**Product brief: battery walking toy robot**

**Who and why**
- Children of five and up, and parents who choose from a shelf in a few seconds.
- The buyer is a toy importer that supplies chain stores and reopens our price every year.

**What it does**
- Walks, halts, opens its helmet and shows a monster's head that works its jaw and puffs smoke. Then it shuts and walks on.
- Makes some sound as it runs.
- Arms are posed by hand; hands hold small accessories.

**Targets**
- 100,000 a year.
- Size, arms down: at most 330 mm tall, 210 mm wide and 140 mm deep, for the display box.
- At most 750 g with cells.
- Walks at 25 mm/s or more on smooth indoor floors. One full act takes 10 to 20 s.
- 3 V supply from two standard 1.5 V cells, 3.3 W at most.
- Two hours of play from one set of cells, changed without tools.
- 20 g held in each hand, in any arm pose.
- Stands on a 10 degree slope, whichever way it faces.

**Abuse and safety**
- Children will hold the feet or the helmet while it runs. Nothing may break, strip or trap a finger hard.
- EN 71-1, with drops from 850 mm, and EN 62115. Hot parts stay out of reach and away from anything that softens.

**Cost**
- US$5.50 ex works, packed, without cells. Repeat orders must leave room for a yearly reduction.

**Our shop**
- A toy factory with its own toolroom, plastics, printing, painting, sewing, assembly and packing. Suppliers within a day's drive do metal pressing, castings, turned parts, springs, wire goods, rubber, circuit boards, small motors, plating and cartons.

---

## What the brief really asks

The act has four movements: feet, helmet, jaw and air. They run in a fixed order on 3 V and 3.3 W. The hard cases are a held leg, a held helmet, a drop on one foot and a backward lean. I take 0.7 kg for the loads.

| Choice | Taken | Rejected, and why |
|---|---|---|
| Gait | Shuffle, both feet on the floor | Lifting a foot: with feet 64 mm apart and the centre of mass near 150 mm, bringing it over the middle of one foot takes a roll of asin(32/150) = 12° at each step |
| Sequence | One motor and a cam | A motor for each movement, with a board: more bought parts and soldering against US$5.50 |
| Cells | Two C | D: 140 g more makes at least 760 g, and it tips backward. AA: about 1.3 Ah at 0.9 A is 1.4 h |

## Feet that only roll forward

Both legs hang on one hip rod. Two crank pins, half a turn apart, run in upright slots 22 mm below it. A throw of 1.75 mm swings each leg asin(1.75/22) = 4.6° either way, so an ankle 98 mm down travels 15.6 mm.

Each sole has two 9 mm rollers with 24 ratchet notches. The foot that moves back is locked and pushes the body on. A notch is 1.18 mm of travel, and 0.2 mm of play in the slot costs 0.2 × 98/22 = 0.9 mm. So a crank turn gives about 2 × (15.6 − 1.18 − 0.9) = 27 mm when a whole notch is lost each time. At 64 rpm that is 29 mm/s.

A steel link inside each leg makes a parallelogram with it and keeps the sole level. Its rod passes through a 5.8 mm hole in the leg, 15.5 mm from the hip. The 1.4 mm of room stops a forced leg at 5.2°, just past its stride.

The torso sits on the ends of the same hip rod, so each leg is carried on both sides. I take a drop on one foot as 500 N, half of it on the outer bearing, 5 mm from the saddle. In a 3 mm rod, 1,250 N mm gives 470 MPa. Soft wire would bend, so this rod is tempered to 36 HRC. Those 500 N need 0.7 × 9.81 × 850 / 500 = 12 mm to stop the toy. A stiffer leg raises them, so its give has to be worked out, and rod and saddles sized for it, before release.

On free rollers the toy would roll away down a slope. A steel leaf under the rivet of each front pawl therefore presses on the roller with 3.5 N; at a friction of 0.2 that brakes the rim with 0.7 N, half of the 1.4 N push that the crank is reckoned for. On the level a front roller carries (22 − 3) / 60, about a third, of its foot's load, so it skids before it drags as hard as the locked foot grips.

A skid reaches 15 mm behind each heel against tipping backward. It is 3.35 mm thick and bends about 0.15 mm under its 2.6 N; at 1.85 mm it would bend 0.8 mm and let the toy lean over 1.5° further.

## One motor, two speeds

A size 280 motor gives 2 mN m at 7,200 rpm. The train gives 112:1 at the crank and 1,725:1 at the cam, so an act lasts 14.4 s.

- **Crank:** a 1.4 N push at the foot needs 1.4 × 98/22 × 1.75 = 11 mN m; I allow 30 with friction. The motor gives 2 × 112 × 0.6 = 134.
- **Held leg:** tapered dogs, pressed together by 3.8 N, ride over at about 70 mN m, or 105 at the crank. They give way before the motor stalls.
- **Halt:** a rim on the cam slides the shift gear 2.4 mm. The dogs overlap by 1.1 mm, so they part. The same shaft closes the heater's contacts.

## A helmet that can be held shut

The two halves turn outward by 66°. A yoke lifts a pin on each, on a 9.2 mm lever, by 10 mm.

Even at half efficiency the cam has 1.7 N m. On a slope of 7.5 mm per radian that is 230 N at the yoke, enough to break the helmet. So the cam lifts the yoke through a spring preloaded to about 6 N; opening takes about 3.6 N. Held shut, the tappet compresses its spring, at about 10 N.

Closing is left to two light springs, 2 N together when shut, so a finger is never driven against.

## Smoke away from the ABS

Four cam lobes lift a rod by 4 mm. It squeezes a bellows of 29 mm mean diameter, so a puff is at most 660 mm² × 4 mm = 2.6 cm³. The tube to the mouth holds 0.29 cm³. The same rod lets the jaw drop by its own weight.

The heater can is sealed into a glass-filled nylon holder, about 3 mm or more from all ABS.

Eight saw teeth on a slow gear pluck a steel reed for the sound.

## Arms and hands

The arm and 20 g in the fist need about 35 mN m at the shoulder. A rubber ring of 2 mm cord, squeezed to 1.6 mm, should give about 60. The outer half of each fist turns on a pin and pinches with about 1 N.

## How the pieces are made

At 100,000 a year, moulds and dies pay, and shapes are free as long as they draw.

| Pieces | Material | Process and what it asks |
|---|---|---|
| Shells, limbs, gearbox, heads, jaw | ABS | Injection moulding; 1.4 mm walls, draft, partings on the seams |
| Windows | Clear red PS | Injection moulding, glued |
| Gears, cranks, cam, yoke, jaw rod | Acetal | Injection moulding; gates off the running faces |
| Tappet | PA6 | Injection moulding; runs on the acetal cam |
| Smoke holder | PA6-GF30 | Injection moulding |
| Bellows | LDPE | Blow moulding |
| Rollers | Zinc | Die casting, parted at mid-width |
| Shafts and pins | C10C; hip rod 23MnB4 | Cropped wire, some knurled where pressed; the clutch shaft's collar is upset |
| Sole links, shoulder washers | Galvanised steel | Stamping |
| Pawls, roller brakes, reed | Spring steel 301 | Stamping |
| Contacts, heater leaves | Phosphor bronze | Stamping |
| Springs | Spring steel | Coiled |

Bought: motor and brass pinion, cam shaft, switch, fuse, capacitor, smoke can and its silicone tube, plug and socket, friction rings, screws and rivets.

## Wiring

The cells feed a 1.6 A resettable fuse and a slide switch. Motor and heater take 0.6 and 0.5 A. No lead crosses a moving joint, and a keyed plug parts the rear shell from the gearbox.

## Assembly and service

1. Rivet contacts and switch to the rear shell; solder the fuse.
2. Press the fixed shafts into the left gearbox half, load it, close it with four screws, and press on the second crank.
3. Fit leaves, socket, tappet, yoke and springs.
4. Build the legs on the hip rod, and slide the head under the jaw rod's hook.
5. Screw the mechanism into the rear shell and plug it in.
6. Lay in the arms, pin the helmet halves, and close the front shell with four screws from behind.
7. Load the cells and clip in the hatch.

Those four screws also open the toy for repair.

## Check against the brief

- **Volume:** the processes suit it; every made piece comes from a mould, die or wire machine. Over 250 days it takes 400 toys a day, and the mould cavities and assembly hours for that have still to be worked out.
- **Size:** met; 300 × 187 × 124 mm against 330 × 210 × 140, up to 127 mm deep at full stride, when a heel skid reaches furthest back, and about 197 mm wide with the helmet open.
- **Mass:** to be weighed; 620 g on paper, but a piece-by-piece estimate reaches 695 g, only 55 g inside the 750.
- **Speed:** met on fresh cells by calculation, 29 mm/s at 3 V if the locked foot doesn't slip; below about 2.7 V it drops under 25 if the motor gives its full 2 mN m. The walk takes only 30 of the 134 mN m at the crank, which slows the motor by about 400 rpm from its free 9,000, and 25 mm/s needs 25 / 27 × 60 × 112 = 6,200 rpm. So 3 × 6,600 / 9,000 = 2.2 V should do; whether the cells still hold that after two hours of play is to be tested. The soles clear the floor by under 2 mm, and their heel skids by 0.5 mm, so carpet will stop it.
- **Act:** met, 14.4 s at 3 V, and 11.5 s even at the motor's free 9,000 rpm, with sound.
- **Supply:** to be tested; 3 V × 1.1 A = 3.3 W, but at its full 2 mN m the motor would take about 0.8 A, not 0.6. With the heater that would be 3.9 W, but the heater only runs while the legs stand, and even a held helmet then asks the cam for 10 N × 7.5 mm = 75 mN m of its 1.7 N m.
- **Play time:** to be tested. About 3 Ah at a mean 0.9 A gives 3.3 h.
- **Cell change:** met; a thumb opens the hatch.
- **20 g a hand:** to be tested, as it rests on rubber friction.
- **10° slope:** to be tested; by calculation it stands. Facing downhill, the rear rollers carry little, so each front roller must hold 0.7 × 9.81 × sin 10° / 2 = 0.6 N at its rim, and its brake gives 0.7. With the arms down the front rollers carry (22 + 23) / 60, three quarters of the load, so the zinc must grip the slope with 1.2 / 5.1 = 0.24 of it. Whether it does, and whether the locked foot still grips well enough to walk, is to be tested. So is tipping forward: the centre of mass, 3 mm behind the parting on the level, comes to about 26 + 10 − 3 = 33 mm before it with both loaded arms forward, and the front rollers stand at 38. Facing uphill the pawls hold it, but tipping backward is to be tested. The toy leans 1° more before its heel skids land, which carries the centre of mass to 3 + 150 × tan 11° = 32 mm behind the shell parting. Each loaded arm raised backward adds up to 35 / 6.9 = 5 mm, which makes 42 with both. The skids end at 50.8 mm, and show behind the heels. Skids that ended with the heels, at 35.8 mm, would land only after 2°, with the centre of mass at 45 mm, and it would fall; so it would on the rollers alone, at 22 mm. Whether the skids outlast a drop on the heel is to be tested. Across the slope the centre of mass moves 26 mm, inside the rollers' 36.
- **Held parts:** clutch and tappet give way by calculation; to be tested.
- **Drops, EN 71-1, EN 62115, heat:** to be tested, drops once the hip rod's load is settled. The hot can lies under the torso's deck; if a test finger reaches it past the yoke's forks, those gaps must be narrowed.
- **Smoke:** to be tested. There are no valves, so the bellows draws back through the same tube. The can has no filling hole, so how many acts its oil lasts has to be found too.
- **Cost:** not costed; the US$5.50 and the yearly reduction stay open until pieces, assembly and packing are priced. One motor, no board, no ball bearings and snapped or pressed joints serve it.

design.py (build123d, millimetres) builds the pieces and their assembly, and ends with product, the parts list, where each made piece names the folder of its shop programs. Its other words: bodies: what moves as one, the first standing still; joins: how the copies of a body hold; joints: a tree, each at 0 in the pose drawn; after: joints that move first; holds_by: the pair that keeps a setting, or hand, or load; stops: copies that meet at the end of a range; loops: pins that close a linkage; couples: gears, screws, belts and cables; followers: pushed along until they touch; plucks: bent aside at the tip; rolls: how it runs on the floor; springs: their two ends; cables: drawn only; order: each copy with the way it comes from, and how far; show: about six seconds of the product at work; comes_out: pulls right out; along: threaded on before the wire is fixed; pushed: stays until it is moved on; bends: pressed aside as the other moves; limbs: a latch, tab or flap that bends as part of its piece; yearly: how many are made in a year; spec: the ratings, loads, sizes and flows of such a product; turn: leaves its place by turning; drives: what moves each axis; tools: tool points with their payload. Part 1 of 4:

FILE: design.py
"""Star Master battery walking robot: it shuffles on ratchet rollers, halts, opens its helmet, and the monster inside smokes."""

import functools
import math
from bisect import bisect
from itertools import accumulate

from build123d import *


# ---- Mouldings
WALL = 1.4
DRAFT = 0.7
PLAY = 0.2  # running clearance between mouldings
EDGE = 1.0  # radius of the outer edges
LEAD_IN = 0.5  # depth of the chamfer at the mouth of a bore

# ---- Torso: x to the robot's left, y to its back, z up; the shells part at y = 0
HEM, SKIRT_TOP, WAIST_TOP, CHEST_LOW, DECK = 103, 162, 168, 178, 219
BACK, BACK_BLOCK, HATCH_FACE, CHEST_BEVEL = 36, 47, 55, 11
CHEST = [(49, WAIST_TOP), (55.5, CHEST_LOW), (54.5, DECK)]
WAIST = [(49.5, SKIRT_TOP - 6), (49.5, WAIST_TOP + 6)]
SKIRT = [(56, HEM), (51.5, SKIRT_TOP)]
HIP_PAD = [(62.5, HEM + 3), (58, SKIRT_TOP - 1)]
BREASTPLATE = [(19.3, 170), (19.3, DECK - 1)]
LOUVRE = [(20, 182), (50.5, 179.5), (51.5, 200.5), (20, 205)]
LOUVRE_FACE = [(53, -45, 201), (19, -53.5, 207), (20, -54, 182)]
LOUVRE_DEPTH, LOUVRE_BAR, LOUVRE_SLATS = 2.6, 1.3, 4
SIDE_PAD_FACE = [(26, -64, 107), (50.5, -56.5, 107), (44.5, -49, 159), (25, -55, 159.2)]
SIDE_PAD_ROOT = [(21, -56, HEM + 1), (54.5, -44, HEM + 1), (50.5, -37, SKIRT_TOP - 1.6), (19, -48, SKIRT_TOP - 1.6)]
MID_PAD_FACE = [(-11.5, -60.5, 119), (11.5, -60.5, 119), (11.5, -64, 156), (-11.5, -64, 156)]
MID_PAD_ROOT = [(-12.5, -54.5, 114), (12.5, -54.5, 114), (13.5, -48, SKIRT_TOP - 0.8), (-13.5, -48, SKIRT_TOP - 0.8)]
BACK_BLOCK_OUTLINE = [(48, CHEST_LOW), (48, 204), (9, 204), (8.5, 194)]
SHOULDER_Z, COLLAR_R, COLLAR_X = 193, 22.5, 61.95
BAY_X, BAY_LOW, BAY_TOP, BAY_FLOOR = 35.2, 118.5, 187.5, 17
BAY_MID = (BAY_LOW + BAY_TOP) / 2
HATCH_X, HATCH_HALF, HATCH_HINGE, HATCH_LUG_X, HATCH_LUG_HALF = 36, 35.5, (49.2, 190.6), (40.3, 45), 4
HATCH_PIN_D, HATCH_PIN_X, HATCH_THROAT, HATCH_LUG_HIGH, HATCH_STOP, HATCH_OPEN = 4, (27, 38.5, 42.8), 3.8, 6, 0.6, 133.5
SADDLE_X, SADDLE_TOP, SADDLE_TIP = (41.8, 43.8), 116, -6  # carry the torso on the hip rod's ends
MOUNT_X, MOUNT_Z, MOUNT_FACE, MOUNT_HALF = 24.5, 184, 6.5, 4.5  # the gearbox's two ears

# ---- Helmet
DOME_R, DOME_Y, DOME_Z = 51, 6, 240
BRIM, DOME_BACK, SPLIT = 229.5, 45, 0.15
NECK_BAND = [(8, -44.5), (39, -17), (39, 19.5), (8, 44)]
NECK_BAND_LOW = 220.5
CREST = [(4, 284), (4, 299), (29.5, 299), (53, 278.5), (53, 245.5), (36, 245.5)]
CREST_X = 11.5
CREST_PANELS = [(291.8, 297.3, 9.5, CREST[0][0]), (250, 273, 8, CREST[3][0])]  # bottom, top, half width and face
EAR_Y, EAR_Z, EAR_R, EAR_X, EAR_LEAN = 8, 254, 16.5, 48.2, 15
EAR_RIBS, EAR_RIB_PITCH = 10, 2.4
FIN_HALF, FIN_LOW, FIN_TOP, FIN_HIGH = 2.1, 257.5, 275.5, 5
BUMP_R, BUMP_AT, BUMP_ANGLE = 7.5, 46.8, 28
PANEL = [(-9, 278), (17, 278), (22, 295), (5, 295)]
WINDOW = [(6, 245), (38, 245), (43.5, 258.5), (27, 273.5), (6, 280.5)]
GRILLE = [(6, 239.5), (17, 239.5), (16.5, 255), (11.5, 269.5), (6, 269.5)]
HINGE_X, HINGE_Z, HINGE_FRONT, HINGE_REAR, LUG_R = 43, 224, -25.5, 33.5, 3.6
LUG_FRONT, LUG_REAR, KNUCKLE, HINGE_PIN = -14.5, 22.5, 3.2, (2.5, 50)
HELMET_OPEN, HELMET_STOP_X, HELMET_STOP_TOP = 66, (48.5, 52.5), 219.9  # the brim lands on a pad 2 degrees further on

# ---- Legs, drawn upright; x from the leg's own middle
LEG_X, HIP_Y, HIP_Z, CRANK_ANGLE = 32, -3, 109, 50
FOOT_HALF, SHIN_HALF, THIGH_OUT = 22, 15.5, 9
FOOT = [(-57.5, 8), (-14, 2.2), (8, 2.2), (36, 3.8), (33.5, 20), (29.5, 32), (24.5, 42.5), (22, 42), (22, 39), (-51, 29.5), (-51, 33), (-53.5, 33)]
SHIN = [(-38, 24), (17, 24), (19.5, 90), (-22.5, 90), (-25.5, 64)]
THIGH = [(-22.5, 80), (19, 80), (17.5, 113), (-12, 115.5), (-21, 115.5)]
BUTTRESS = [(7.5, 30), (18, 30), (19, 57), (11, 57)]
KNEE_Y, KNEE_Z, KNEE_R, KNEE_HALF = -15, 65, 14.5, 19.5
DIMPLES = [(22.5, 17, 6.8), (3, 17.5, 5), (-12.5, 18, 3.6), (-24, 19, 2.6), (-32.5, 19.5, 1.7)]
DIMPLE_DEPTH, LENS_HIGH = 0.45, 0.45
LEG_SCREWS = [(-38.5, 24.5), (22, 31), (5.5, 64)]
SHIN_RIVETS = [(-26.5 + 7 * k, 37.5 + 0.7 * k) for k in range(4)]
TOE_ARROW = [(0, 16), (12.5, 16), (0, 2.5)]
SOLE_FRONT, SOLE_REAR, SOLE_HALF, SOLE_LOW, SOLE_TOP = -53, 30, 19.4, 1.8, 15.5
SKID_HALF, SKID_END, SKID_LOW, SKID_TOP, HEEL_NOTCH = 4, 50.8, 0.35, 3.7, 7.2  # the skids reach behind the heels, against tipping backward

# ---- Arms, drawn from the shoulder axis with the forearm hanging; x as on the robot
ELBOW_BEND = 43
SHOULDER_R, SHOULDER_IN, SHOULDER_OUT = 23.5, 62, 92
ARM_IN, FOREARM_OUT, FIST_OUT, FIST_SPLIT = 67, 88.5, 92.5, 78.5
UPPER_ARM = [(-16, -20), (16, -20), (16, -46), (-16, -40)]
FIST_Y, CUFF_Z, KNUCKLE_Z, TIP_Z = 29, -61, -73.5, -96
FOREARM = [(13.5, -30), (30, -20), (42.5, -25), (38.5, CUFF_Z - 4), (17, CUFF_Z - 4)]
WRIST = [(15.5, CUFF_Z), (16, CUFF_Z - 3), (20, CUFF_Z - 6), (21.5, CUFF_Z - 9), (21.2, KNUCKLE_Z)]
FIST_ROOT, FIST_TIP = 21, 16
ELBOW_DISC, WRIST_DISC = (35, -23.5, 9.5), (21, -55.5, 3.8)
ELBOW_WEDGE = [(34, -29), (46, -31), (39.6, CUFF_Z - 2), (32, CUFF_Z - 2)]
SHOULDER_GROOVES = (28, 43, 58)
ARM_SCREWS = [(27, -36), (-9, 10)]
FINGER_PIN, FINGER_SPRING_Z, TONGUE_HALF, TONGUE_TOP, FINGER_OPEN = (88.5, -70.5), -65.8, 8, -64.1, 20
RIGHT_ARM_ANGLE, LEFT_ARM_ANGLE = -3, -2
STUB_D, FRICTION_CORD, FRICTION_GAP, SHOULDER_WASHER, WASHER_SLOT = 8, 2, 1.6, (13, 1), (7.6, 3.1, 1.5)
STUB_END = COLLAR_X - WALL - FRICTION_GAP

# ---- Monster head: rows of (place, from, to, -half width, half width, fullness, parting)
SKULL = [(y, low, top, -half, half, 2.3, 0) for y, low, top, half in [(-25, 254, 280, 14), (-12, 250, 282, 16), (-3, 245, 278, 19.3), (8, 241, 270, 22.5), (20, 241, 269, 24), (35, 244, 270, 20)]]
BROW_AT, BROW_X, BROW_R = (16, 265.5), 13, 12.8
NECK = [(z, -rear, -front, -half, half, 2.2, 0) for z, front, rear, half in [(222.1, -21, 31, 24), (234, -20, 32, 24), (246, -17, 32, 22.5), (260, -10, 29, 17)]]
HORNS = [((9, 269), 10.5, (9.5, 287), 3.2), ((20.5, 262), 11.5, (17, 286), 3)]
EYE, EYELID = [(4, 268), (6.5, 273), (11.5, 275), (14.5, 270), (15, 261), (6, 264)], [(5.4, 269.4), (7.2, 272.4), (11.4, 274.2), (9.5, 270.6)]
PUPIL, NOSTRIL, NOSE_BULGE, TEETH = (9.8, 266.8), (-11, 278), ((-12, 274), 6.5, 8.4), (5, 9.5, 14, 18.5, 22.5, 25.8)
WRINKLES, WRINKLE_W, WRINKLE_DEPTH, WRINKLE_SWEEP, CHIN_NOTCH = [(-22, 8.5), (-20.2, 10), (-18.2, 11.5), (-16, 12.5), (-13.5, 13.5), (-11, 14)], 0.7, 0.3, 12, (3.5, -8)
FRONT_TOOTH = (264.3, 267.6, 3.6)  # bottom, top and width
SMOKE_SLOT = (1.2, -9.5, -4)  # half width, bottom and top under the jaw's lip
JAW_PIVOT, JAW_R, JAW_HALF, JAW_TILT, JAW_LEVER = (2, 253), 25, 16.4, 22, 11.5
JAW_STOP_Y, JAW_STOP_TOP, JAW_HOOK = (0.2, 1.8), 240, 5.5  # webs that stop a jaw pulled past its stroke, and how far the rod's hook reaches past the jaw's bar
THROAT = [(-4, 235), (-13, 229.5), (-32, 228)]
SPIGOT = (9, -4, 17)  # half width, front and rear
PLATE_R, PLATE_Y, LOBE_R, LOBE_Y, PLATE_T = 30, 4, 13, -25, 3
TUBE_D, TUBE_Y, TUBE_TOP, TUBE_DIP, NOZZLE_L = 4, 2.5, 263.5, 30, 4  # the smoke tube arches over and ends just behind the lips
TUBE_BEND = 3 * TUBE_D
TUBE_ARCH = (TUBE_Y - TUBE_BEND, TUBE_TOP - TUBE_BEND)

# ---- Fastenings: tapping screws as (diameter, length, head diameter, head height, boss diameter)
BIG_SCREW, SMALL_SCREW = (2.9, 9.5, 5.5, 2.4, 5.6), (2.2, 6.5, 4.2, 1.8, 4.2)
RIVET_GRIP, EYELET, EYELET_ENDS = 2.8, (2, 0.3), (3.4, 3.2)  # diameter and wall, flange and rolled end
SEAT = 1.6  # plastic under a screw's head
TORSO_SCREWS = [(side * x, z, face, joint) for x, z, face, joint in [(45, 209, BACK, -22), (30.5, 124.5, BAY_FLOOR, -42)] for side in (1, -1)]
ARM_JOINT = 72

# ---- Cells (IEC R14, size C), contacts and switch
CELL_D, CELL_L, CELL_PIP, CELL_X, CELL_Y, CELL_RIBS, CELL_FLOAT = 26.2, 50, (6.5, 1.5), 17.3, 31.7, 13, 0.6
CONTACT_T, CONTACT_W, CONTACT_R, CONTACT_FOOT, CONTACT_LEAN, CONTACT_LIP, CONTACT_TURN = 0.3, 7, 0.8, 5.2, 7, 3, 35
CONTACT_RIVET, CONTACT_PRESS = 30.6, 0.3  # from the middle of the bay, beyond the cell's end, and how far the cell bends the blade
TAG_W, TAG_L = 3, 6  # solder tag through the bay's floor
SWITCH_X, SWITCH_Z, SWITCH_PLATE, SWITCH_BODY, SWITCH_HOLES, SWITCH_TRAVEL = -22, 209.3, (25, 9.5, 0.6), (15, 7, 7), 10, 3.5
CATCH_HALF, CATCH_T, CATCH_LIP, BARB, TAB_HALF, TAB_DROP, CATCH_BEND = 3.5, 1.2, 5.5, 0.7, 6.5, 4.5, 5

# ---- Gearbox: module 0.5, 112:1 to the crank and 1,725:1 to the cam; places are (y, z), spans are x
MODULE, BACKLASH, SHIFT, BORE_PLAY, PRESS = 0.5, 0.1, 0.35, 0.1, 0.03
MOTOR_PINION, FIRST_WHEEL, PINION, COMPOUND_WHEEL, SHIFT_WHEEL, SHIFT_PINION = 12, 36, 10, 48, 52, 20
CAM_WHEEL, WALK_PINION, IDLER, CRANK_WHEEL = 96, 24, 52, 36


def polar(centre, radius, angle):
    return centre[0] + radius * math.cos(math.radians(angle)), centre[1] + radius * math.sin(math.radians(angle))


def bearing(a, b):
    return math.degrees(math.atan2(b[1] - a[1], b[0] - a[0]))


def centres(a, b):
    return MODULE * (a + b) / 2


HIP = (HIP_Y, HIP_Z)
CRANK_AT = polar(HIP, centres(IDLER, CRANK_WHEEL), 270)
SHIFT_AT = polar(HIP, centres(IDLER, WALK_PINION), 127)
CAM_RISE = 31.5
CAM_AT = polar(SHIFT_AT, CAM_RISE, 90)
SLOW_SPAN, CAM_SPAN = centres(SHIFT_PINION, COMPOUND_WHEEL), centres(PINION, CAM_WHEEL)
SLOW_AT = polar(SHIFT_AT, SLOW_SPAN, 90 - math.degrees(math.acos((SLOW_SPAN**2 + CAM_RISE**2 - CAM_SPAN**2) / (2 * SLOW_SPAN * CAM_RISE))))
FAST_AT = polar(SHIFT_AT, centres(PINION, SHIFT_WHEEL), 190)
FIRST_AT = polar(FAST_AT, centres(PINION, COMPOUND_WHEEL), 112)
MOTOR_AT = polar(FIRST_AT, centres(MOTOR_PINION, FIRST_WHEEL), 55)
FACE = 2.5
MOTOR_PINION_X, FIRST_X, FAST_X, SLOW_X = (5.3, 9), (5.8, 11.8), (-3.7, 11.3), (-9.2, 5.8)
SHIFT_X, WALK_X, IDLER_X, CAM_X = (-5.15, 5.8), (-8.7, -5.2), (-8.2, -2.5), (-9, 3)
SHIFT_FLANGE_X, SHIFT_WHEEL_X, SHIFT_TRAVEL, SHIFT_SHAFT_X, CLUTCH_SEAT = -3, -2.2, 2.4, (-14.2, 17.8), 12.8
SHIFT_COLLAR_D, SHIFT_COLLAR_X = 4, (SHIFT_X[1], SHIFT_X[1] + 0.8)
CAM_WHEEL_X, DOG_R, DOG_D, DOG_HIGH, DOG_TAPER = -6, 3.8, 3, 1.65, 25
SHIFT_FLANGE_D, SHROUD_D, SHROUD_X = 24.2, 26.6, (WALK_X[1] + 0.15, WALK_X[1] + 1.15)
CLICKS, CLICK_START, CLICK_R, CLICK_W, CLICK_RAMP, CLICK_HIGH, GATE_PIP_R = 8, 22, 8.5, 2.4, 3.2, 1.4, 4.5
CASE_HALF, CASE_TOP, ROOF, CASE_REAR, CASE_FRONT, NOSE_HALF = 15, 191, 199.5, 14.8, -46.5, 11
CASE = [(CASE_FRONT, 105.2), (CASE_REAR, 105.2), (CASE_REAR, CASE_TOP), (CASE_FRONT, CASE_TOP), (CASE_FRONT, 177.5), (-41.5, 174), (-41.5, 156), (CASE_FRONT, 150)]
NOSE = [(-36, 110), (-36, 102), (-17, 87), (-11, 75), (5, 75), (11, 82), (13, 102), (13, 110)]
CASE_SCREWS = [(10.6, 121), (10.6, 172.5), (-42.3, 109.5), (-37.3, 175.5)]
THROW, CRANK_X, CRANK_PIN_X, CRANK_PIN_D, CRANK_JOURNAL, CRANKSHAFT, CRANK_GRIP = 1.75, (11.3, 15.8), 20, 6, (8, 9.4), (3, 28), 1
LINK_Y, LINK_X, LINK_T, LINK_W, ANKLE_Z, ANKLE_D, ANKLE_SHOULDER = 12.5, 18.5, 0.8, 5.7, 11, 4.4, 6.4
LINK_AT, HIP_BOSS_X = (LINK_Y, HIP_Z), 16.3
MOTOR_D, MOTOR_FLATS, MOTOR_BODY, MOTOR_CAP, MOTOR_TABS, MOTOR_TAB_Y, MOTOR_SHAFT, MOTOR_BOSS = 24.2, 18.3, 30.8, 6, 3.5, 8, 10, (8, 2)
MOTOR_SCREW, MOTOR_HOLES = (2, 4, 4, 1.6), 7.5
SOCKET_AT, SOCKET, PLUG_DEPTH, POLE_PITCH = (-25, 166), (4.6, 6, 6), 4.8, 2

# ---- Sequence: degrees of cam turn from the middle of the walk
CLUTCH_OUT, CLUTCH_RAMP = (108, 262), 40
HELMET_TIMES, HELMET_BASE, HELMET_LIFT, HELMET_RELIEF = (68, 148, 250, 315), 12.5, 10, 0.5
JAW_START, JAW_LOBES, JAW_PITCH, JAW_TIMES, JAW_BASE, JAW_LIFT = 122, 4, 40, (0, 20, 21, 36), 13.5, 4
SLIDE_T, ROD_X, ROD_Y, ROD_GUIDE_TOP, BEAM, PLATFORM = 3, (0.2, 2.6), (5, 9), 201.5, (181, 185), 183
CROSSBAR, YOKE_LOW, YOKE_SPRING_X, YOKE_PEG_Z, YOKE_PEG_D = (192, 197), 146, 19, 158, 2.4
BEAD_R, FORK_X, PRONG, CHEEK_T = 2, (28.2, 31.4, 36.6, 38), 3, 1.6  # the fork's back, throat, and upper and lower tips
GUIDE_T, GUIDE_X, GUIDE_PLAY, GUIDE_BED, SHOE_T = 1.2, 9.4, 0.1, 0.2, 5.4
GUIDE_PITCH = (SHOE_T + SLIDE_T) / 2 + GUIDE_T + 2 * GUIDE_PLAY
YOKE_Y = CAM_AT[0] + GUIDE_PITCH
TAPPET_X, TAPPET_STEM, TAPPET_SEAT, TAPPET_LUG, TAPPET_TRAVEL = -8.9, 1.8, 172, (195, 198), HELMET_LIFT + 1
HELMET_LEVER = HELMET_LIFT / 2 / math.sin(math.radians(HELMET_OPEN / 2))
HELMET_BEAD = polar((HINGE_X, HINGE_Z), HELMET_LEVER, 180 + HELMET_OPEN / 2)
JAW_BEAD = polar(JAW_PIVOT, JAW_LEVER, -JAW_TILT)
BELLOWS_Y, BELLOWS_D, BELLOWS_FOLDS, BELLOWS_WALL, BELLOWS_NECK = -37, (21, 37), 3, 0.35, (18.2, 3.3)
POT_R, POT_LOW, HOLDER_TAB, HOLDER_SOCKET, HOLDER_HUB, CHIMNEY = 18.5, 180.5, 8, (18, 3.5), 21, (8.4, 2.2)
HOLDER_Z = ROOF - 2 * WALL - 0.25
SPRING_SEAT = HOLDER_Z + HOLDER_SOCKET[1]
CAN_Z = SPRING_SEAT + WALL + CHIMNEY[1]
CAN_D, CAN_H, CAN_INLET, CAN_OUTLET_Z = 20, 9, (6, 5.7), 209.5
LEAF_L, LEAF_W, LEAF_T, REED_T, REED_TIP = 17.5, 4, 0.2, 0.3, 1.4
LEAVES = [(polar(SHIFT_AT, LEAF_L, angle), x) for angle, x in [(0, 17.85), (68, 19.2)]]
REED_AT, REED_X = polar(SLOW_AT, LEAF_L + CLICK_R + 1, 73), SLOW_X[1] + CLICK_HIGH / 2 + REED_T

# ---- Shafts and pins as (diameter, length)
GEAR_SHAFT, CAM_SHAFT, HIP_ROD, LINK_ROD, SOLE_PIN, KNUCKLE_PIN = (2, 28), (3, 28), (3, 90), (3, 45), (3, 40), (2, 42)
SHAFT_CHAMFER = 0.3
SHAFT_SEAT = (10, 14.1)  # where the left case grips a shaft

# ---- Rollers
ROLLER_D, ROLLER_W, ROLLER_TEETH, ROLLER_GAP, ROLLER_TOOTH, ROLLERS_Y, AXLE = 9, 8, 24, 9, 0.4, (-38, 22), (2, 33)
ROLLER_Z = ROLLER_D / 2 - 0.13  # on the floor in mid-stride
AXLE_TOP, AXLE_ROOF, AXLE_THROAT, AXLE_PLAY = ROLLER_Z + AXLE[0] / 2, 7.5, 1.15, 0.075
CLIP_T, CLIP_SLIT, CLIP_BARB, CLIP_ROOT = 1.2, 1, 2, AXLE[1] / 2 + 0.3  # the fingers' roots stop the axle endwise
PAWL_T, PAWL_Z, PAWL_RIVET, PAWL_EYE, PAWL_TIP, PAWL_ARM = 0.1, ROLLER_Z + 3.25, -10.2, 3, 2.3, 1.2
BRAKE_T, BRAKE_HALF, BRAKE_BENDS, BRAKE_TIP = 0.2, 3, (-7.6, -4.6), 1.5
RIVET_SEATS = (PAWL_Z + PAWL_T + BRAKE_T, PAWL_Z + PAWL_T)  # under the rivet's head, at the front roller and at the rear one


# ---------------------------------------------------------------- Modelling aids
PLANES = {"X": (Plane.YZ, 1), "Y": (Plane.XZ, -1), "Z": (Plane.XY, 1)}


def both(points, about=0):
    """A whole outline from its right half."""
    return [*((about + u, v) for u, v in points), *((about - u, v) for u, v in reversed(points) if u)]


def outline(points, inset=0, radius=0):
    anticlockwise = sum(a[0] * b[1] - a[1] * b[0] for a, b in zip(points, [*points[1:], points[0]])) > 0
    with BuildSketch() as sketch:
        Polygon(*(points if anticlockwise else points[::-1]), align=None)
        if inset:
            offset(amount=-inset, kind=Kind.INTERSECTION)
        if radius:
            fillet(sketch.vertices(), radius)
    return sketch.sketch


def oblong(u0, u1, v0, v1, inset=0, radius=0):
    return outline([(u0, v0), (u1, v0), (u1, v1), (u0, v1)], inset, radius)


def prism(sketch, axis, start, end, taper=DRAFT):
    """The sketch, drawn across the axis at start and extruded to end, narrowing by taper."""
    plane, way = PLANES[axis]
    base, toward = plane.offset(start * way), plane.z_dir * math.copysign(1, (end - start) * way)
    with BuildPart() as body:
        for face in sketch.moved(base.location).faces():
            with BuildPart() as lump:
                extrude(face, abs(end - start), dir=toward)
                if taper:
                    draft([side for side in lump.faces() if abs(side.normal_at().dot(toward)) < 0.5], Plane(base.origin, z_dir=toward), taper)
    return body.part


def post(at, diameter, axis, start, end, taper=0):
    """A round boss, pin or hole along the axis."""
    plane, way = PLANES[axis]
    length = abs(end - start)
    base = Plane(plane.offset(start * way).from_local_coords(at), z_dir=plane.z_dir * way * (end - start))
    if taper:
        return Solid.make_cone(diameter / 2, diameter / 2 - length * math.tan(math.radians(taper)), length, base)
    return Solid.make_cylinder(diameter / 2, length, base)


def lead_in(at, diameter, axis, mouth, way, depth=LEAD_IN):
    """The 45 degree chamfer of a bore that starts at mouth and runs that way along the axis."""
    return post(at, diameter + 2 * depth + 0.2, axis, mouth - way * 0.1, mouth + way * (depth + 0.1), 45)


def faceted(blank, facets, inset=0):
    """The blank, cut back to planes through three corners each, on the left and on the right."""
    middle = blank.center()
    with BuildPart() as body:
        add(blank)
        for corners in facets:
            for side in (1, -1):
                a, b, c = (Vector(side * x, y, z) for x, y, z in corners)
                normal = (b - a).cross(c - a).normalized()
                normal *= math.copysign(1, normal.dot(a - middle))
                split(bisect_by=Plane(a - normal * inset, z_dir=normal), keep=Keep.BOTTOM)
    return body.part


def across(a, b):
    """The facet through two points (y, z) of a side view."""
    return [(0, *a), (10, *a), (0, *b)]


def softened(blank, inset, keep=lambda edge: abs(edge.center().Y) < 0.01, radius=EDGE):
    """Rounds the outside's edges, except those on the parting."""
    if inset:
        return blank
    with BuildPart() as body:
        add(blank)
        fillet([edge for edge in body.edges() if not keep(edge)], radius)
    return body.part


def flipped(part, plane=Plane.YZ):
    with BuildPart() as other:
        add(part.mirror(plane))
    return other.part


def ball(centre, radius):
    """A ball with its poles on the x axis and its seam underneath."""
    return Solid.make_sphere(radius, Plane(centre, x_dir=(0, 0, -1), z_dir=(1, 0, 0)))


def screw_well(at, axis, face, joint, screw, play=0.15):
    """A tube from the outer face to the joint, and its bore, screw hole and the socket that takes the boss."""
    way = math.copysign(1, joint - face)
    mouth = screw[2] + 0.5 + 2 * abs(joint - face) * math.tan(math.radians(0.6))
    bore = [post(at, mouth, axis, face - way * 0.5, joint - way * SEAT, 0.6), post(at, screw[0] + 0.2, axis, joint - way * 2, joint + way), post(at, screw[4] + play, axis, joint, joint + way * 2)]
    bore.append(lead_in(at, screw[4] + play, axis, joint + way, -way, 0.4))
    return post(at, mouth + 2.4, axis, face + way * 0.8, joint + way, 0.6), bore


def screw_boss(at, axis, root, joint, screw):
    """A boss from the wall to the joint, and its pilot hole."""
    way, pilot = math.copysign(1, joint - root), round(0.8 * screw[0], 2)
    foot = screw[4] + 2 * abs(joint - root) * math.tan(math.radians(0.55))
    return post(at, foot, axis, root, joint, 0.55), post(at, pilot, axis, joint, joint - way * min(abs(joint - root) - 0.8, screw[1] + 6), 0.55)


def section(x, y0, y1, z0, z1, n, mid, slope, side):
    """The outline across X at x: y0 to y1 wide at height mid, z0 to z1 high. n: 2 an ellipse, 3 full, 6 nearly square; (above, below) if they differ. Both halves lean in from mid by slope, the draft."""
    y, half, edges = (y0 + y1) / 2, (y1 - y0) / 2, []
    for high, power in zip((z1 - mid, z0 - mid), n if isinstance(n, tuple) else (n, n)):
        if abs(high) < 1e-6:
            edges.append(Edge.make_line((x, y1, mid), (x, y0, mid)))
            continue
        lean = min(slope * abs(high), 0.6 * half)
        turns = [k * math.pi / 400 for k in range(401)]
        rise = [abs(math.sin(t)) ** (2 / power) if 0 < k < 400 else 0 for k, t in enumerate(turns)]
        fine = [Vector(x, y + (half - lean * r) * math.copysign(abs(math.cos(t)) ** (2 / power), math.cos(t)), mid + high * r) for t, r in zip(turns, rise)]
        run = [0, *accumulate((b - a).length for a, b in zip(fine, fine[1:]))]
        spots = [(bisect(run, s := run[-1] * k / 12) - 1, s) for k in range(1, 12)]
        points = [fine[0], *(fine[i] + (fine[i + 1] - fine[i]) * ((s - run[i]) / (run[i + 1] - run[i])) for i, s in spots), fine[-1]]
        ways = [Vector(0, -lean, way * high).normalized() * (run[-1] / 12) for way in (1, -1)]
        edges.append(Edge.make_spline(points, ways, parameters=list(range(13)), scale=False))
    return Wire([edges[side < 0], Edge.make_line((x, y0, mid), (x, y1, mid))] if side else edges)


def rounded(s, depth, how):
    """Rows that close the end s over depth: a "dome", a barrel about "y" or "z" (which narrows at its tip, for draft), or "flat" with an edge of that radius."""
    x, y0, y1, z0, z1, n, mid = s
    y, out = (y0 + y1) / 2, []
    for f in (0.12, 0.2, 0.3, 0.4, 0.5, 0.6, 0.7, 0.8, 0.87, 0.93, 0.97, 0.99, 1):
        fy, fz = {"dome": (f, f), "y": (1, f), "z": (f, 1 - (1 - f) ** 4 * 1.3), "flat": (1, 1)}[how]
        edge = abs(depth) * (1 - f) * (how == "flat")
        out.append((x + depth * (1 - math.sqrt(1 - f * f)), y + (y0 - y) * fy + edge, y + (y1 - y) * fy - edge, mid + (z0 - mid) * fz + edge, mid + (z1 - mid) * fz - edge, n, mid))
    return out


def even(rows):
    """Rows at even steps, on curves that pass through the given ones and never overshoot them: a loft through uneven sections bulges."""
    flat = [(*r[:5], *(r[5] if isinstance(r[5], tuple) else (r[5], r[5])), r[6]) for r in rows]
    steps = [math.hypot(b[0] - a[0], max(abs(v - u) for u, v in zip(a[1:5], b[1:5]))) for a, b in zip(flat, flat[1:])]
    rates = [[(v - u) / h for u, v in zip(a, b)] for a, b, h in zip(flat, flat[1:], steps)]
    slopes = [rates[0], *([2 * p * q / (p + q) if p * q > 0 else 0 for p, q in zip(a, b)] for a, b in zip(rates, rates[1:])), rates[-1]]
    out, count = [], min(max(round(sum(steps) / 15), 20), 40)
    for i in range(count):
        s, k = i * sum(steps) / (count - 1), 0
        while k < len(steps) - 1 and s > steps[k]:
            s, k = s - steps[k], k + 1
        t, h = s / steps[k], steps[k]
        r = [(1 + 2 * t) * (1 - t) ** 2 * a + t * (1 - t) ** 2 * h * p + t * t * (3 - 2 * t) * b + t * t * (t - 1) * h * q for a, b, p, q in zip(flat[k], flat[k + 1], slopes[k], slopes[k + 1])]
        out.append((*r[:5], (r[5], r[6]), r[7]))
    return out


def laid(rows, wall, start, end, past):
    rows = [(*r[:5], r[5] if len(r) > 5 else 2.5, r[6] if len(r) > 6 else (r[3] + r[4]) / 2) for r in rows]
    if wall:
        slope = lambda k, i: (rows[min(k + 1, len(rows) - 1)][i] - rows[max(k - 1, 0)][i]) / (rows[min(k + 1, len(rows) - 1)][0] - rows[max(k - 1, 0)][0])
        rows = [(r[0], *(r[i] + wall * math.hypot(1, slope(k, i)) * (1 if i % 2 else -1) for i in range(1, 5)), *r[5:]) for k, r in enumerate(rows)]
    for way, how in ((1, start), (-1, end)):
        first, rest = (rows[0], rows[1:]) if way > 0 else (rows[-1], rows[-2::-1])
        first = (first[0] + way * (wall if how else -past * bool(wall)), *first[1:])
        rows = ((rounded(first, way * max(how[0] - wall, 1), how[1]) if how else [first]) + rest)[::way]
    return even(rows)


def sculpted(rows, wall=0.0, start=None, end=None, side=0, past=1.0, draft=1.5, at=Plane.XY):
    """A smooth solid along X through rows (x, y0, y1, z0, z1, n, mid); n and mid may be left off; mid = z0 (a flat bottom) is for solid bodies with square or dome ends only.
    start, end: (depth, "dome", "y", "z" or "flat") closes that end inside the first or last x, round or with an edge radius, and the next row lies further in than depth; None cuts it square and leaves it open.
    With wall: the room inside, which runs past an open end. side: 1 or -1 gives only what lies above or below mid; a room then reaches 1 past it, so that a half shell is the one less the other. at: where X, Y and Z lie."""
    rows = [(*r[:6], r[6] - side * bool(wall)) for r in laid(rows, wall, start, end, past)]
    near = [(rows[max(k - 1, 0)], rows[min(k + 1, len(rows) - 1)]) for k in range(len(rows))]
    steep = [min(math.hypot(1, max(abs(b[1] - a[1]), abs(b[2] - a[2])) / (b[0] - a[0])), 4) for a, b in near]
    return Solid.make_loft([at * section(*r, math.tan(math.radians(draft)) * s, side) for r, s in zip(rows, steep)])


# ---------------------------------------------------------------- Outer bodies: inset 0 is the skin, inset WALL the room inside
def pad(face, root, inset):
    """A raised, bevelled pad on the skirt."""
    centre = sum(map(Vector, face + root), Vector()) / 8
    with BuildPart() as body:
        add(prism(oblong(min(p[0] for p in root), max(p[0] for p in root), root[0][2], root[2][2], inset), "Y", -25, -75, 0.6))
        for a, b, c in [face[:3], *((face[k - 1], face[k], root[k]) for k in range(4))]:
            normal = (Vector(b) - Vector(a)).cross(Vector(c) - Vector(a)).normalized()
            normal *= math.copysign(1, normal.dot(Vector(a) - centre))
            split(bisect_by=Plane(Vector(a) - normal * inset, z_dir=normal), keep=Keep.BOTTOM)
        if not inset:
            fillet(body.faces().sort_by(lambda f: f.center().Y)[0].edges(), EDGE)
    return body.part


def collars(side, inset):
    """The round shoulder seats, half on each shell."""
    with BuildPart() as body:
        add(post((0, SHOULDER_Z), 2 * (COLLAR_R - inset), "X", -COLLAR_X, COLLAR_X))
        add(prism(oblong(-COLLAR_X, COLLAR_X, HEM, DECK + 10, inset), "Y", 0, side * 30), mode=Mode.INTERSECT)
    return body.part


def hip_pads(side, inset):
    edge = 33 if side < 0 else 25
    (low_x, low_z), (top_x, top_z) = HIP_PAD
    bevel = [(low_x, side * edge, low_z), (top_x, side * edge, top_z), (top_x - 6, side * (edge + 4), top_z)]
    return faceted(prism(outline(both(HIP_PAD), inset), "Y", 0, side * (edge + 3 - inset)), [bevel], inset)


@functools.cache
def front_body(inset=0):
    chest = [
        [(54, -28, DECK), (19, -41.5, DECK), (19, -55.5, 206.5)],  # slope under the helmet
        across((-41.5, DECK), (-55.5, 206.5)),
        LOUVRE_FACE,
        [(52, -45, 178.5), (20, -54, 181), (49, -36, WAIST_TOP)],  # undercut of the chest
        [(55.2, -20, CHEST_LOW), (54.2, -20, DECK), (52.5, -47, CHEST_LOW)],  # flank
    ]
    waist = [[(49, -36, SKIRT_TOP), (49, -36, WAIST_TOP), (19, -44.5, WAIST_TOP)], across((-44.5, SKIRT_TOP), (-44.5, WAIST_TOP))]
    skirt = [across((-48, SKIRT_TOP), (-56, HEM)), [(55.5, -44, HEM), (21, -56, HEM), (19, -48, SKIRT_TOP)]]
    breastplate = [across((-46, 217), (-57.5, 215.3)), across((-57.5, 215.3), (-68.2, 175.5)), across((-68.2, 175.5), (-67.2, 172.5)), across((-67.2, 172.5), (-44, 171.2))]
    with BuildPart() as body:
        add(faceted(prism(outline(both(CHEST), inset), "Y", 0, -60), chest, inset))
        add(faceted(prism(outline(both(WAIST), inset), "Y", 0, -50), waist, inset))
        add(faceted(prism(outline(both(SKIRT), inset), "Y", 0, -60), skirt, inset))
        add(softened(faceted(prism(outline(both(BREASTPLATE), inset), "Y", 0, -75, 1.3), breastplate, inset), inset, radius=0.8))
        add(hip_pads(-1, inset))
        add(collars(-1, inset))
        add(pad(MID_PAD_FACE, MID_PAD_ROOT, inset))
        side_pad = pad(SIDE_PAD_FACE, SIDE_PAD_ROOT, inset)
        add([side_pad, flipped(side_pad)])
    return body.part


def cell_bay(grow):
    return prism(oblong(-BAY_X, BAY_X, BAY_LOW, BAY_TOP, -grow), "Y", BACK_BLOCK + 1, BAY_FLOOR - grow)


@functools.cache
def rear_body(inset=0):
    skirt = [across((BACK, SKIRT_TOP), (42, HEM)), [(55.6, 28, HEM), (51.1, 28, SKIRT_TOP), (52, 42, HEM)]]
    with BuildPart() as body:
        add(faceted(softened(prism(outline(both(CHEST), inset), "Y", 0, BACK - inset, 1.2), inset), [across((BACK, CHEST_LOW), (BACK - CHEST_BEVEL, WAIST_TOP))], inset))
        add(prism(outline(both([WAIST[0], (WAIST[1][0], CHEST_LOW + 3)]), inset), "Y", 0, BACK - 2 - inset))
        add(faceted(prism(outline(both(SKIRT), inset), "Y", 0, 45), skirt, inset))
        add(softened(prism(outline(both(BACK_BLOCK_OUTLINE), inset), "Y", 0, BACK_BLOCK - inset, 1), inset, radius=0.6))
        add(prism(oblong(-BAY_X, BAY_X, BAY_LOW, BAY_TOP, inset - WALL - 1.3), "Y", 0, BACK_BLOCK - inset))
        add(hip_pads(1, inset))
        add(collars(1, inset))
        add(cell_bay(inset), mode=Mode.SUBTRACT)
    return body.part


def dome(radius):
    return ball((0, DOME_Y, DOME_Z), radius)


def ear_plane(height=0):
    lean = math.radians(EAR_LEAN)
    return Plane((EAR_X, EAR_Y, EAR_Z), x_dir=(0, 1, 0), z_dir=(math.cos(lean), 0, math.sin(lean))).offset(height)


@functools.cache
def helmet_body(inset=0):
    """The left half; the room is open to the middle and underneath."""
    start = -1 if inset else SPLIT
    with BuildPart() as body:
        add(dome(DOME_R - inset))
        if not inset:
            add(dome(DOME_R + 0.7) & prism(outline(PANEL), "X", start, 40))
        add(prism(oblong(-60, DOME_BACK, BRIM, 305, inset), "X", start, 60), mode=Mode.INTERSECT)
        add(softened(prism(outline(CREST, inset), "X", start, CREST_X - inset, 1), inset, lambda edge: edge.center().X < 1 or math.dist(tuple(edge.center())[1:], (DOME_Y, DOME_Z)) < DOME_R - 4, 0.7))
        add(post((EAR_Y, EAR_Z), 2 * (EAR_R - inset) + 0.4, "X", 34, 60, 1))
        split(bisect_by=ear_plane(-inset), keep=Keep.BOTTOM)
        bump_y, bump_z = polar((DOME_Y, DOME_Z), BUMP_AT, 90 + BUMP_ANGLE)
        add(Solid.make_sphere(BUMP_R - inset, Plane((start, bump_y, bump_z), x_dir=(0, 0, -1), z_dir=(1, 0, 0)), angle1=0))
        band = prism(outline([(-5, NECK_BAND[0][1] - 0.2), *NECK_BAND, (-5, NECK_BAND[-1][1] + 0.2)], inset), "Z", NECK_BAND_LOW - 2, BRIM + 3, 0)
        add(band & dome(DOME_R + 4) & prism(oblong(-60, 60, NECK_BAND_LOW - 0.4 - 2 * bool(inset), BRIM + 1 + inset * 1.5), "X", start, 45, 0.5))
        add(crest_recesses(inset), mode=Mode.SUBTRACT)
    return body.part


def crest_recesses(inset=0):
    """The sunk panels at the crest's two ends."""
    return [prism(oblong(face - 3, face + 3, low, high, -inset), "X", *((CREST_X, -1.5) if inset else (-1, half)), 0.55) for low, high, half, face in CREST_PANELS]


def window_opening(grow=0):
    with BuildSketch() as sketch:
        add(outline(WINDOW, -grow))
        corners = sketch.vertices().sort_by(Axis.Y)
        fillet(corners[-1], 4 + grow)
        fillet(sketch.vertices().sort_by_distance((*WINDOW[3], 0))[0], 40 + grow)
    return prism(sketch.sketch, "Y", -50, -6)


@functools.cache
def leg_body(outer, inset=0):
    """One half of a leg, on the +x side of its parting; the room is open under the foot and above the thigh."""
    foot = FOOT if not inset else [(FOOT[0][0] - 1.2, -2), (FOOT[3][0] + 1, -2), *FOOT[3:6], (25.8, 39.5), FOOT[9], (-54, 29.1)]
    thigh = THIGH if not inset else [*THIGH[:2], (17.2, 120), (-20.8, 120)]
    start = -1 if inset else 0
    with BuildSketch() as foot_side:
        add(outline(foot, inset))
        fillet([v for v in foot_side.vertices() if v.X > 26 and 10 < v.Y < 36], 40 - inset)  # curve of the heel
    with BuildPart() as shin:
        add(prism(outline(SHIN, inset), "X", start, SHIN_HALF - inset))
        if outer:
            split(bisect_by=Plane((SHIN_HALF, 0, 84), z_dir=(1, 0, 1.1)).offset(-inset), keep=Keep.BOTTOM)
    with BuildPart() as body:
        add(prism(foot_side.sketch, "X", start, FOOT_HALF - inset))
        if not inset:
            fillet(body.faces().sort_by(Axis.X)[-1].edges(), 0.6)
        add(shin.part)
        add(prism(outline(thigh, inset), "X", start, (THIGH_OUT if outer else SHIN_HALF) - inset))
        add(prism(outline(BUTTRESS, inset), "X", start, SHIN_HALF + 3.5 - inset))
        add(post((KNEE_Y, KNEE_Z), 2 * (KNEE_R - inset), "X", start, (SHIN_HALF + 1.5 - inset) if inset else KNEE_HALF, DRAFT))
    return body.part


def upper_arm(sketch):
    """A sketch of the upper arm, turned to where it lies when the forearm hangs."""
    return sketch.rotate(Axis.Z, ELBOW_BEND)


def shoulder_side(inset=0):
    radius = SHOULDER_R - inset
    with BuildSketch() as sketch:
        with BuildLine():
            Polyline((-radius, 0), (-radius + 1, -radius), (radius - 1, -radius), (radius, 0))
            ThreePointArc((radius, 0), (0, radius), (-radius, 0))
        make_face()
    return upper_arm(sketch.sketch)


def limb_sides(inset=0):
    """Side outlines of the upper arm, elbow, forearm and wrist, each with the x of its outer face."""
    with BuildSketch() as elbow:
        with Locations(ELBOW_DISC[:2]):
            Circle(ELBOW_DISC[2] - inset)
    wrist = both(WRIST if not inset else [*WRIST[:-1], (21, KNUCKLE_Z - 4)], FIST_Y)
    upper = UPPER_ARM if not inset else [(-16, -16), (16, -16), *UPPER_ARM[2:]]
    return [(upper_arm(outline(upper, inset)), FOREARM_OUT), (outline(FOREARM, inset), FOREARM_OUT), (outline(ELBOW_WEDGE, inset), FOREARM_OUT - 5), (elbow.sketch, FOREARM_OUT + 0.6), (outline(wrist, inset), FIST_OUT - 0.5)]


@functools.cache
def arm_body(inset=0):
    """The left arm without its inner cover and fingers; the room is open toward the torso and at the wrist."""
    lap = -1 if inset else WALL
    with BuildPart() as body:
        add(softened(prism(shoulder_side(inset), "X", SHOULDER_IN + lap, SHOULDER_OUT - inset, 1), inset, lambda edge: edge.center().X < SHOULDER_OUT - 0.1, 3))
        for side, face in limb_sides(inset):
            add(prism(side, "X", (SHOULDER_IN if inset else ARM_IN) + lap, face - inset))
    return body.part


def fist_half(start, end, inset=0):
    """Four fingers in one block, from the fist's split to its inner or outer face; open at the knuckles."""
    top = KNUCKLE_Z - PLAY + 3 * bool(inset)
    with BuildSketch() as side:
        add(outline(both([(FIST_TIP, TIP_Z), (FIST_ROOT + 0.6 * bool(inset), top)], FIST_Y), inset))
        fillet(side.vertices().group_by(Axis.Y)[0], 4 - inset)
    way = math.copysign(1, end - start)
    with BuildPart() as body:
        add(prism(side.sketch, "X", start - way * bool(inset), end - way * inset, 1))
        face = body.faces().sort_by_distance((end, FIST_Y, (top + TIP_Z) / 2))[0]
        fillet([edge for edge in face.edges() if edge.center().Z < top - 3], 3.5 - inset)
    return body.part


def bulge(at, reach, radius, grow=0):
    """A round ridge that runs out from the middle of the head and ends in a dome."""
    radius, start = radius + grow, min(grow, 0)
    with BuildPart() as ridge:
        with BuildSketch(Plane((0, *at), x_dir=(1, 0, 0), z_dir=(0, 1, 0))):
            with BuildLine():
                flank = Polyline((reach + radius, 0), (start, 0), (start, radius + 0.2), polar((reach, 0), radius, 89))
                RadiusArc(flank @ 1, flank @ 0, radius)
            make_face()
        revolve(axis=Axis((0, *at), (1, 0, 0)))
    return ridge.part


def brow(grow=0):
    """It carries the eye."""
    return bulge(BROW_AT, BROW_X, BROW_R, grow)


@functools.cache
def head_body(inset=0):
    """The left half of the monster's skull, brow, neck, horns and spigot."""
    along_y, along_z = Plane((0, 0, 0), x_dir=(0, 1, 0), z_dir=(1, 0, 0)), Plane((0, 0, 0), x_dir=(0, 0, 1), z_dir=(1, 0, 0))
    start = -1 if inset else 0
    half, front, rear = SPIGOT
    with BuildPart() as horns:
        for root, root_r, tip, tip_r in HORNS:
            with BuildSketch(Plane((0, *root), x_dir=(0, tip[1] - root[1], root[0] - tip[0]), z_dir=(1, 0, 0))) as side:
                with BuildLine():
                    length, r = math.dist(root, tip), tip_r - inset
                    flank = Polyline((0, length + r), (0, 0), (root_r - inset, 0), polar((0, length), r, 25))
                    RadiusArc(flank @ 1, flank @ 0, -r)
                make_face()
            revolve(axis=Axis((0, *root), (0, tip[0] - root[0], tip[1] - root[1])))
        split(bisect_by=Plane.YZ.offset(start))
    with BuildPart() as body:
        add(sculpted(SKULL, inset, (10, "dome"), (13, "dome"), side=1, at=along_y))
        add([brow(-inset), bulge(*NOSE_BULGE, -inset)])
        add(sculpted([(NECK[0][0] - 3, *NECK[0][1:]), *NECK[1:]], inset, side=1, past=-1, at=along_z) & prism(oblong(-40, 50, NECK[0][0], 270, inset), "X", -2, 30, 0.5))
        add(horns.part)
        add(prism(oblong(front, rear, DECK - 3 - 2 * inset, DECK + 8, inset), "X", start, half - inset))
    return body.part

@functools.cache
def case_body(inset=0):
    """One half of the gearbox, on the +x side; its narrow nose hangs between the thighs, and the pot on top holds the bellows."""
    start = -1 if inset else 0
    pot = post((0, BELLOWS_Y), 2 * (POT_R - inset), "Z", POT_LOW - 1, ROOF + 1)
    with BuildPart() as body:
        add(prism(outline(CASE, inset), "X", start, CASE_HALF - inset))
        add(prism(outline(NOSE, inset), "X", start, NOSE_HALF - inset))
        add(pot & prism(oblong(BELLOWS_Y - POT_R - 2, BELLOWS_Y + POT_R + 2, POT_LOW, ROOF, inset), "X", start, POT_R + 1))
        add(post(LINK_AT, LINK_ROD[0] + 0.8 + 2 * (WALL - inset), "X", start, CASE_HALF - inset, DRAFT))
    return body.part


# ---------------------------------------------------------------- Torso
def seam_openings(side):
    """Notches that run out to the parting: legs, gearbox nose, neck, helmet hinges and yoke, shoulders."""
    front = side < 0
    notch = lambda x0, x1, z0, z1, depth: prism(oblong(x0, x1, z0, z1), "Y", -side, depth)
    half, neck_front, neck_rear = SPIGOT
    cuts = [notch(-NOSE_HALF - 0.6, NOSE_HALF + 0.6, HEM - 1, HEM + 3, NOSE[0][0] - 0.4 if front else NOSE[-1][0] + 0.4)]
    cuts.append(notch(-half - 0.3, half + 0.3, DECK - 3, DECK + 1, neck_front - 2 if front else neck_rear + 0.1))
    for way in (1, -1):
        cuts.append(notch(way * (LEG_X - SHIN_HALF - 0.7), way * (LEG_X + THIGH_OUT + 0.7), HEM - 1, HEM + 3, -23.2 if front else 19.5))
        cuts.append(notch(way * (HINGE_X - LUG_R - 0.5), way * (HINGE_X + LUG_R + 0.5), DECK - 3, HINGE_Z + LUG_R + 1, LUG_FRONT if front else LUG_REAR))
        cuts.append(post((0, SHOULDER_Z), STUB_D + 0.3, "X", way * (COLLAR_X - 3), way * (COLLAR_X + 1)))
        ramp = [(way * (COLLAR_X - WALL + x), side * y) for x, y in ((-1, -1), (0.75, -1), (-0.25, 3), (-1, 3))]
        cuts.append(prism(outline(ramp), "Z", SHOULDER_Z - 7.5, SHOULDER_Z + 7.5, 0))  # leads the wall in behind the friction ring
        if front:
            cuts.append(notch(way * (FORK_X[0] - 0.7), way * (HINGE_X - LUG_R), DECK - 3, DECK + 1, YOKE_Y - SLIDE_T / 2 - CHEEK_T - 0.7))
    return cuts


def hinge_lugs(inner, end, play):
    """A post and a blind boss for each helmet pin, which is pressed into the rear one."""
    way = math.copysign(1, end)
    with BuildPart() as lugs:
        for x in (HINGE_X, -HINGE_X):
            add(post((x, HINGE_Z), 2 * LUG_R, "Y", inner, end, 2))
            add(prism(oblong(x - LUG_R + 0.3, x + LUG_R - 0.3, DECK - 1.2, HINGE_Z), "Y", inner, inner + way * 2.8))
            add([post((x, HINGE_Z), HINGE_PIN[0] + play, "Y", inner, end - way * 4.3), lead_in((x, HINGE_Z), HINGE_PIN[0] + play, "Y", inner, way, 0.8)], mode=Mode.SUBTRACT)
    return lugs.part


def louvre():
    """A frame with four slats on the left of the chest."""
    a, b, c = map(Vector, LOUVRE_FACE)
    face = Plane(a, z_dir=(b - a).cross(c - a))
    face = face if face.z_dir.Y < 0 else face.reverse()
    low_in, low_out, top_out, top_in = map(Vector, LOUVRE)
    with BuildSketch() as bars:
        add(outline(LOUVRE, -0.5, 2.5))
        for k in range(LOUVRE_SLATS + 1):
            steps = [(k + f) / (LOUVRE_SLATS + 1) * 0.96 + 0.02 for f in (0, 1)]
            slot = [low_in + (top_in - low_in) * steps[0], low_out + (top_out - low_out) * steps[0], low_out + (top_out - low_out) * steps[1], low_in + (top_in - low_in) * steps[1]]
            add(outline([(p.X + (0.5 if p.X < 35 else -0.5), p.Y) for p in slot], LOUVRE_BAR / 2, 0.6), mode=Mode.SUBTRACT)
    with BuildPart() as frame:
        add(prism(bars.sketch, "Y", -40, -60, 0))
        split(bisect_by=face.offset(LOUVRE_DEPTH), keep=Keep.BOTTOM)
        split(bisect_by=face.offset(-0.6))
    return frame.part


def rib(x, low, top, start, end):
    return prism(oblong(x - 0.7, x + 0.7, low, top), "Y", start, end, 0.5)


def make_front_shell():
    bosses = [screw_boss((x, z), "Y", -43 if z > SKIRT_TOP else -61, joint, BIG_SCREW) for x, z, _, joint in TORSO_SCREWS]
    with BuildPart() as keeper:  # a rib on the hem, whose tongue shuts the hip rod in its saddle
        add(prism(oblong(*SADDLE_X, HEM + 0.8, HIP_Z + 1.7), "Y", -56, HIP_Y - HIP_ROD[0] / 2 - 0.1, 0.5))
        add(prism(oblong(SADDLE_TIP - 0.3, 0, HEM, HIP_Z - 1.2), "X", SADDLE_X[0] - 1, SADDLE_X[1] + 1, 0), mode=Mode.SUBTRACT)
    with BuildPart() as inside:
        add([*(boss for boss, _ in bosses), keeper.part, flipped(keeper.part)])
        add(front_body(WALL / 2), mode=Mode.INTERSECT)
    with BuildPart() as shell:
        add(front_body())
        add(front_body(WALL), mode=Mode.SUBTRACT)
        add(seam_openings(-1), mode=Mode.SUBTRACT)
        add(inside.part)
        add([pilot for _, pilot in bosses], mode=Mode.SUBTRACT)
        add([louvre(), flipped(louvre())])
        add(hinge_lugs(LUG_FRONT, HINGE_FRONT, 0.25))
    return shell.part


def catch_slot():
    """A way through the bay's bottom wall; the hatch's barb catches behind the lip that it leaves."""
    return prism(oblong(-CATCH_HALF - 1, CATCH_HALF + 1, BAY_LOW - 2.1, BAY_LOW + 2.1), "Y", BAY_FLOOR - 3, BACK_BLOCK - CATCH_LIP)


def hatch_sockets():
    """A hood for each hatch pin, with a narrower throat underneath that the pin springs through."""
    (y, z), radius = HATCH_HINGE, HATCH_PIN_D / 2 + 0.1
    with BuildSketch() as side:
        with Locations(HATCH_HINGE):
            Circle(radius)
        add([oblong(BACK_BLOCK - 3, y, z - radius, z + radius), oblong(BACK_BLOCK - 3, BACK_BLOCK + HATCH_THROAT, z - HATCH_LUG_HALF - 0.3, z)])
    return [prism(side.sketch, "X", way * (HATCH_LUG_X[0] - 0.3), way * (HATCH_PIN_X[2] + PLAY), 0) for way in (1, -1)]


def torso_wells():
    return [screw_well((x, z), "Y", face, joint, BIG_SCREW, 0.35) for x, z, face, joint in TORSO_SCREWS]


CONTACT_RIVETS = [(x, BAY_MID + way * CONTACT_RIVET) for way in (1, -1) for x in (CELL_X, -CELL_X)]
SWITCH_RIVETS = [(SWITCH_X + way * SWITCH_HOLES, SWITCH_Z) for way in (1, -1)]
SWITCH_FACE = BACK - WALL + RIVET_GRIP - SWITCH_PLATE[2]


def cell_cradles():
    """Two ribs that the cells lie in, and a stop at each end that spares the contacts in a fall."""
    radius, rim = CELL_D / 2 + 0.15, BACK_BLOCK - 1
    with BuildSketch() as beds:
        with Locations((CELL_X, CELL_Y), (-CELL_X, CELL_Y)):
            Circle(radius)
        add([outline(both([(radius, CELL_Y), (radius + 0.2, BACK_BLOCK)], x)) for x in (CELL_X, -CELL_X)])
    with BuildPart() as cradles:
        add([prism(oblong(-BAY_X - 0.5, BAY_X + 0.5, z - 0.65, z + 0.65), "Y", BAY_FLOOR - 0.5, rim, 0.5) for z in (BAY_MID - CELL_RIBS, BAY_MID + CELL_RIBS)])
        add(prism(beds.sketch, "Z", BAY_LOW, BAY_TOP, 0), mode=Mode.SUBTRACT)
        for side in (1, -1):
            for way, wall in ((1, BAY_TOP), (-1, BAY_LOW)):
                end = BAY_MID + way * (CELL_L / 2 + CELL_FLOAT - CELL_PIP[1] * (way != side))
                add(rib(side * (CELL_X + CONTACT_W / 2 + 1.7), end, wall + way * 0.5, BAY_FLOOR - 0.5, CELL_Y + 6))
    return cradles.part


def hip_saddle():
    """A box rib between hem and side wall, and the fork on its end that takes the hip rod."""
    (inner, outer), half = SADDLE_X, HIP_ROD[0] / 2 + 0.05
    box_rib = [(inner - 0.3, HEM + 0.9), (outer + 0.3, HEM + 0.9), (outer + 0.3, SADDLE_TOP - 1.4), (COLLAR_X, SADDLE_TOP - 1.4), (COLLAR_X, SADDLE_TOP + 0.4), (inner - 0.3, SADDLE_TOP + 0.4)]
    throat = [(HIP_Y + half, -half), (SADDLE_TIP + 1, -half), (SADDLE_TIP - 0.1, -half - 0.8), (SADDLE_TIP - 0.1, half + 0.8), (SADDLE_TIP + 1, half), (HIP_Y + half, half)]
    with BuildPart() as saddle:
        add(prism(outline(box_rib), "Y", BACK + 6, 0.5, 0.5))
        add(rear_body(WALL / 2), mode=Mode.INTERSECT)
        add(prism(oblong(inner + 0.1, outer - 0.1, HEM + WALL + 0.3, SADDLE_TOP - 0.1), "Y", 1, SADDLE_TIP, 0.5))
        add(prism(outline([(y, HIP_Z + z) for y, z in throat]), "X", inner - 1, outer + 1, 0), mode=Mode.SUBTRACT)
    return saddle.part


def tag_slots():
    near, far = (BAY_MID + CELL_L / 2 - contact_strip()[1] + CONTACT_FOOT + reach for reach in (0, CONTACT_R + CONTACT_T + 0.2))
    return [prism(oblong(x - TAG_W / 2 - 0.15, x + TAG_W / 2 + 0.15, near, far), "Y", BAY_FLOOR + 1, BAY_FLOOR - 2, 0) for x in (CELL_X, -CELL_X)]


def make_rear_shell():
    with BuildPart() as shell:
        add(rear_body())
        add(rear_body(WALL), mode=Mode.SUBTRACT)
        add([*seam_openings(1), catch_slot()], mode=Mode.SUBTRACT)
        add([tube for tube, _ in torso_wells()])
        for way in (1, -1):
            boss, pilot = screw_boss((way * MOUNT_X, MOUNT_Z), "Y", BAY_FLOOR - 0.1, MOUNT_FACE, BIG_SCREW)  # takes the gearbox's ear
            add(boss)
            add(pilot, mode=Mode.SUBTRACT)
            add(prism(oblong(*(way * x for x in HELMET_STOP_X), DECK - 1, HELMET_STOP_TOP), "Y", 0, 2 * DOME_Y))
            add(prism(oblong(way * (HATCH_X - 8), way * HATCH_X, HATCH_HINGE[1] + 3.5, HATCH_HINGE[1] + 8), "Y", BACK_BLOCK - 0.5, BACK_BLOCK + HATCH_STOP))  # stops the open hatch close to its pin
            add(rib(way * (CASE_HALF + 0.8), 160, 174, BAY_FLOOR - 0.8, 8))  # cheek beside the gearbox
            lug = prism(oblong(*(way * x for x in HATCH_LUG_X), HATCH_HINGE[1] - HATCH_LUG_HALF, HATCH_HINGE[1] + HATCH_LUG_HALF), "Y", BACK_BLOCK - 0.5, BACK_BLOCK + HATCH_LUG_HIGH, 2)
            add(softened(lug, 0, lambda edge: edge.center().Y < BACK_BLOCK + HATCH_LUG_HIGH - 0.1 or abs(edge.center().X) < HATCH_LUG_X[0] + 1, 2))
        add(hatch_sockets(), mode=Mode.SUBTRACT)
        add(prism(oblong(SWITCH_X - 13.5, SWITCH_X + 13.5, SWITCH_Z - 5.2, SWITCH_Z + 5.2), "Y", BACK - 0.5, SWITCH_FACE))
        add([cell_cradles(), hip_saddle(), flipped(hip_saddle())])
        add(tag_slots(), mode=Mode.SUBTRACT)
        add(hinge_lugs(LUG_REAR, HINGE_REAR, -PRESS))
        add([hole for _, bore in torso_wells() for hole in bore], mode=Mode.SUBTRACT)
        add(prism(oblong(SWITCH_X - SWITCH_BODY[0] / 2, SWITCH_X + SWITCH_BODY[0] / 2, SWITCH_Z - SWITCH_BODY[1] / 2, SWITCH_Z + SWITCH_BODY[1] / 2, -0.2), "Y", BACK + 2, BACK - 2, 0), mode=Mode.SUBTRACT)
        add([post(at, 2.1, "Y", BACK + 2, BACK - 2) for at in SWITCH_RIVETS], mode=Mode.SUBTRACT)
        add([post(at, 2.1, "Y", BAY_FLOOR + 1, BAY_FLOOR - 2) for at in CONTACT_RIVETS], mode=Mode.SUBTRACT)
    return shell.part


def hatch_body(inset=0):
    start = BACK_BLOCK - bool(inset)
    blank = prism(oblong(-HATCH_X, HATCH_X, -HATCH_HALF, HATCH_HALF, inset, 3 - inset), "Y", start, HATCH_FACE - inset, 2)
    return softened(blank, inset, lambda edge: edge.center().Y < HATCH_FACE - 0.1, 1.8)


CATCH_Z, CATCH_HOOK, HATCH_PIN_Z = BAY_LOW - BAY_MID + 0.2, BACK_BLOCK - CATCH_LIP - 0.1, HATCH_HINGE[1] - BAY_MID
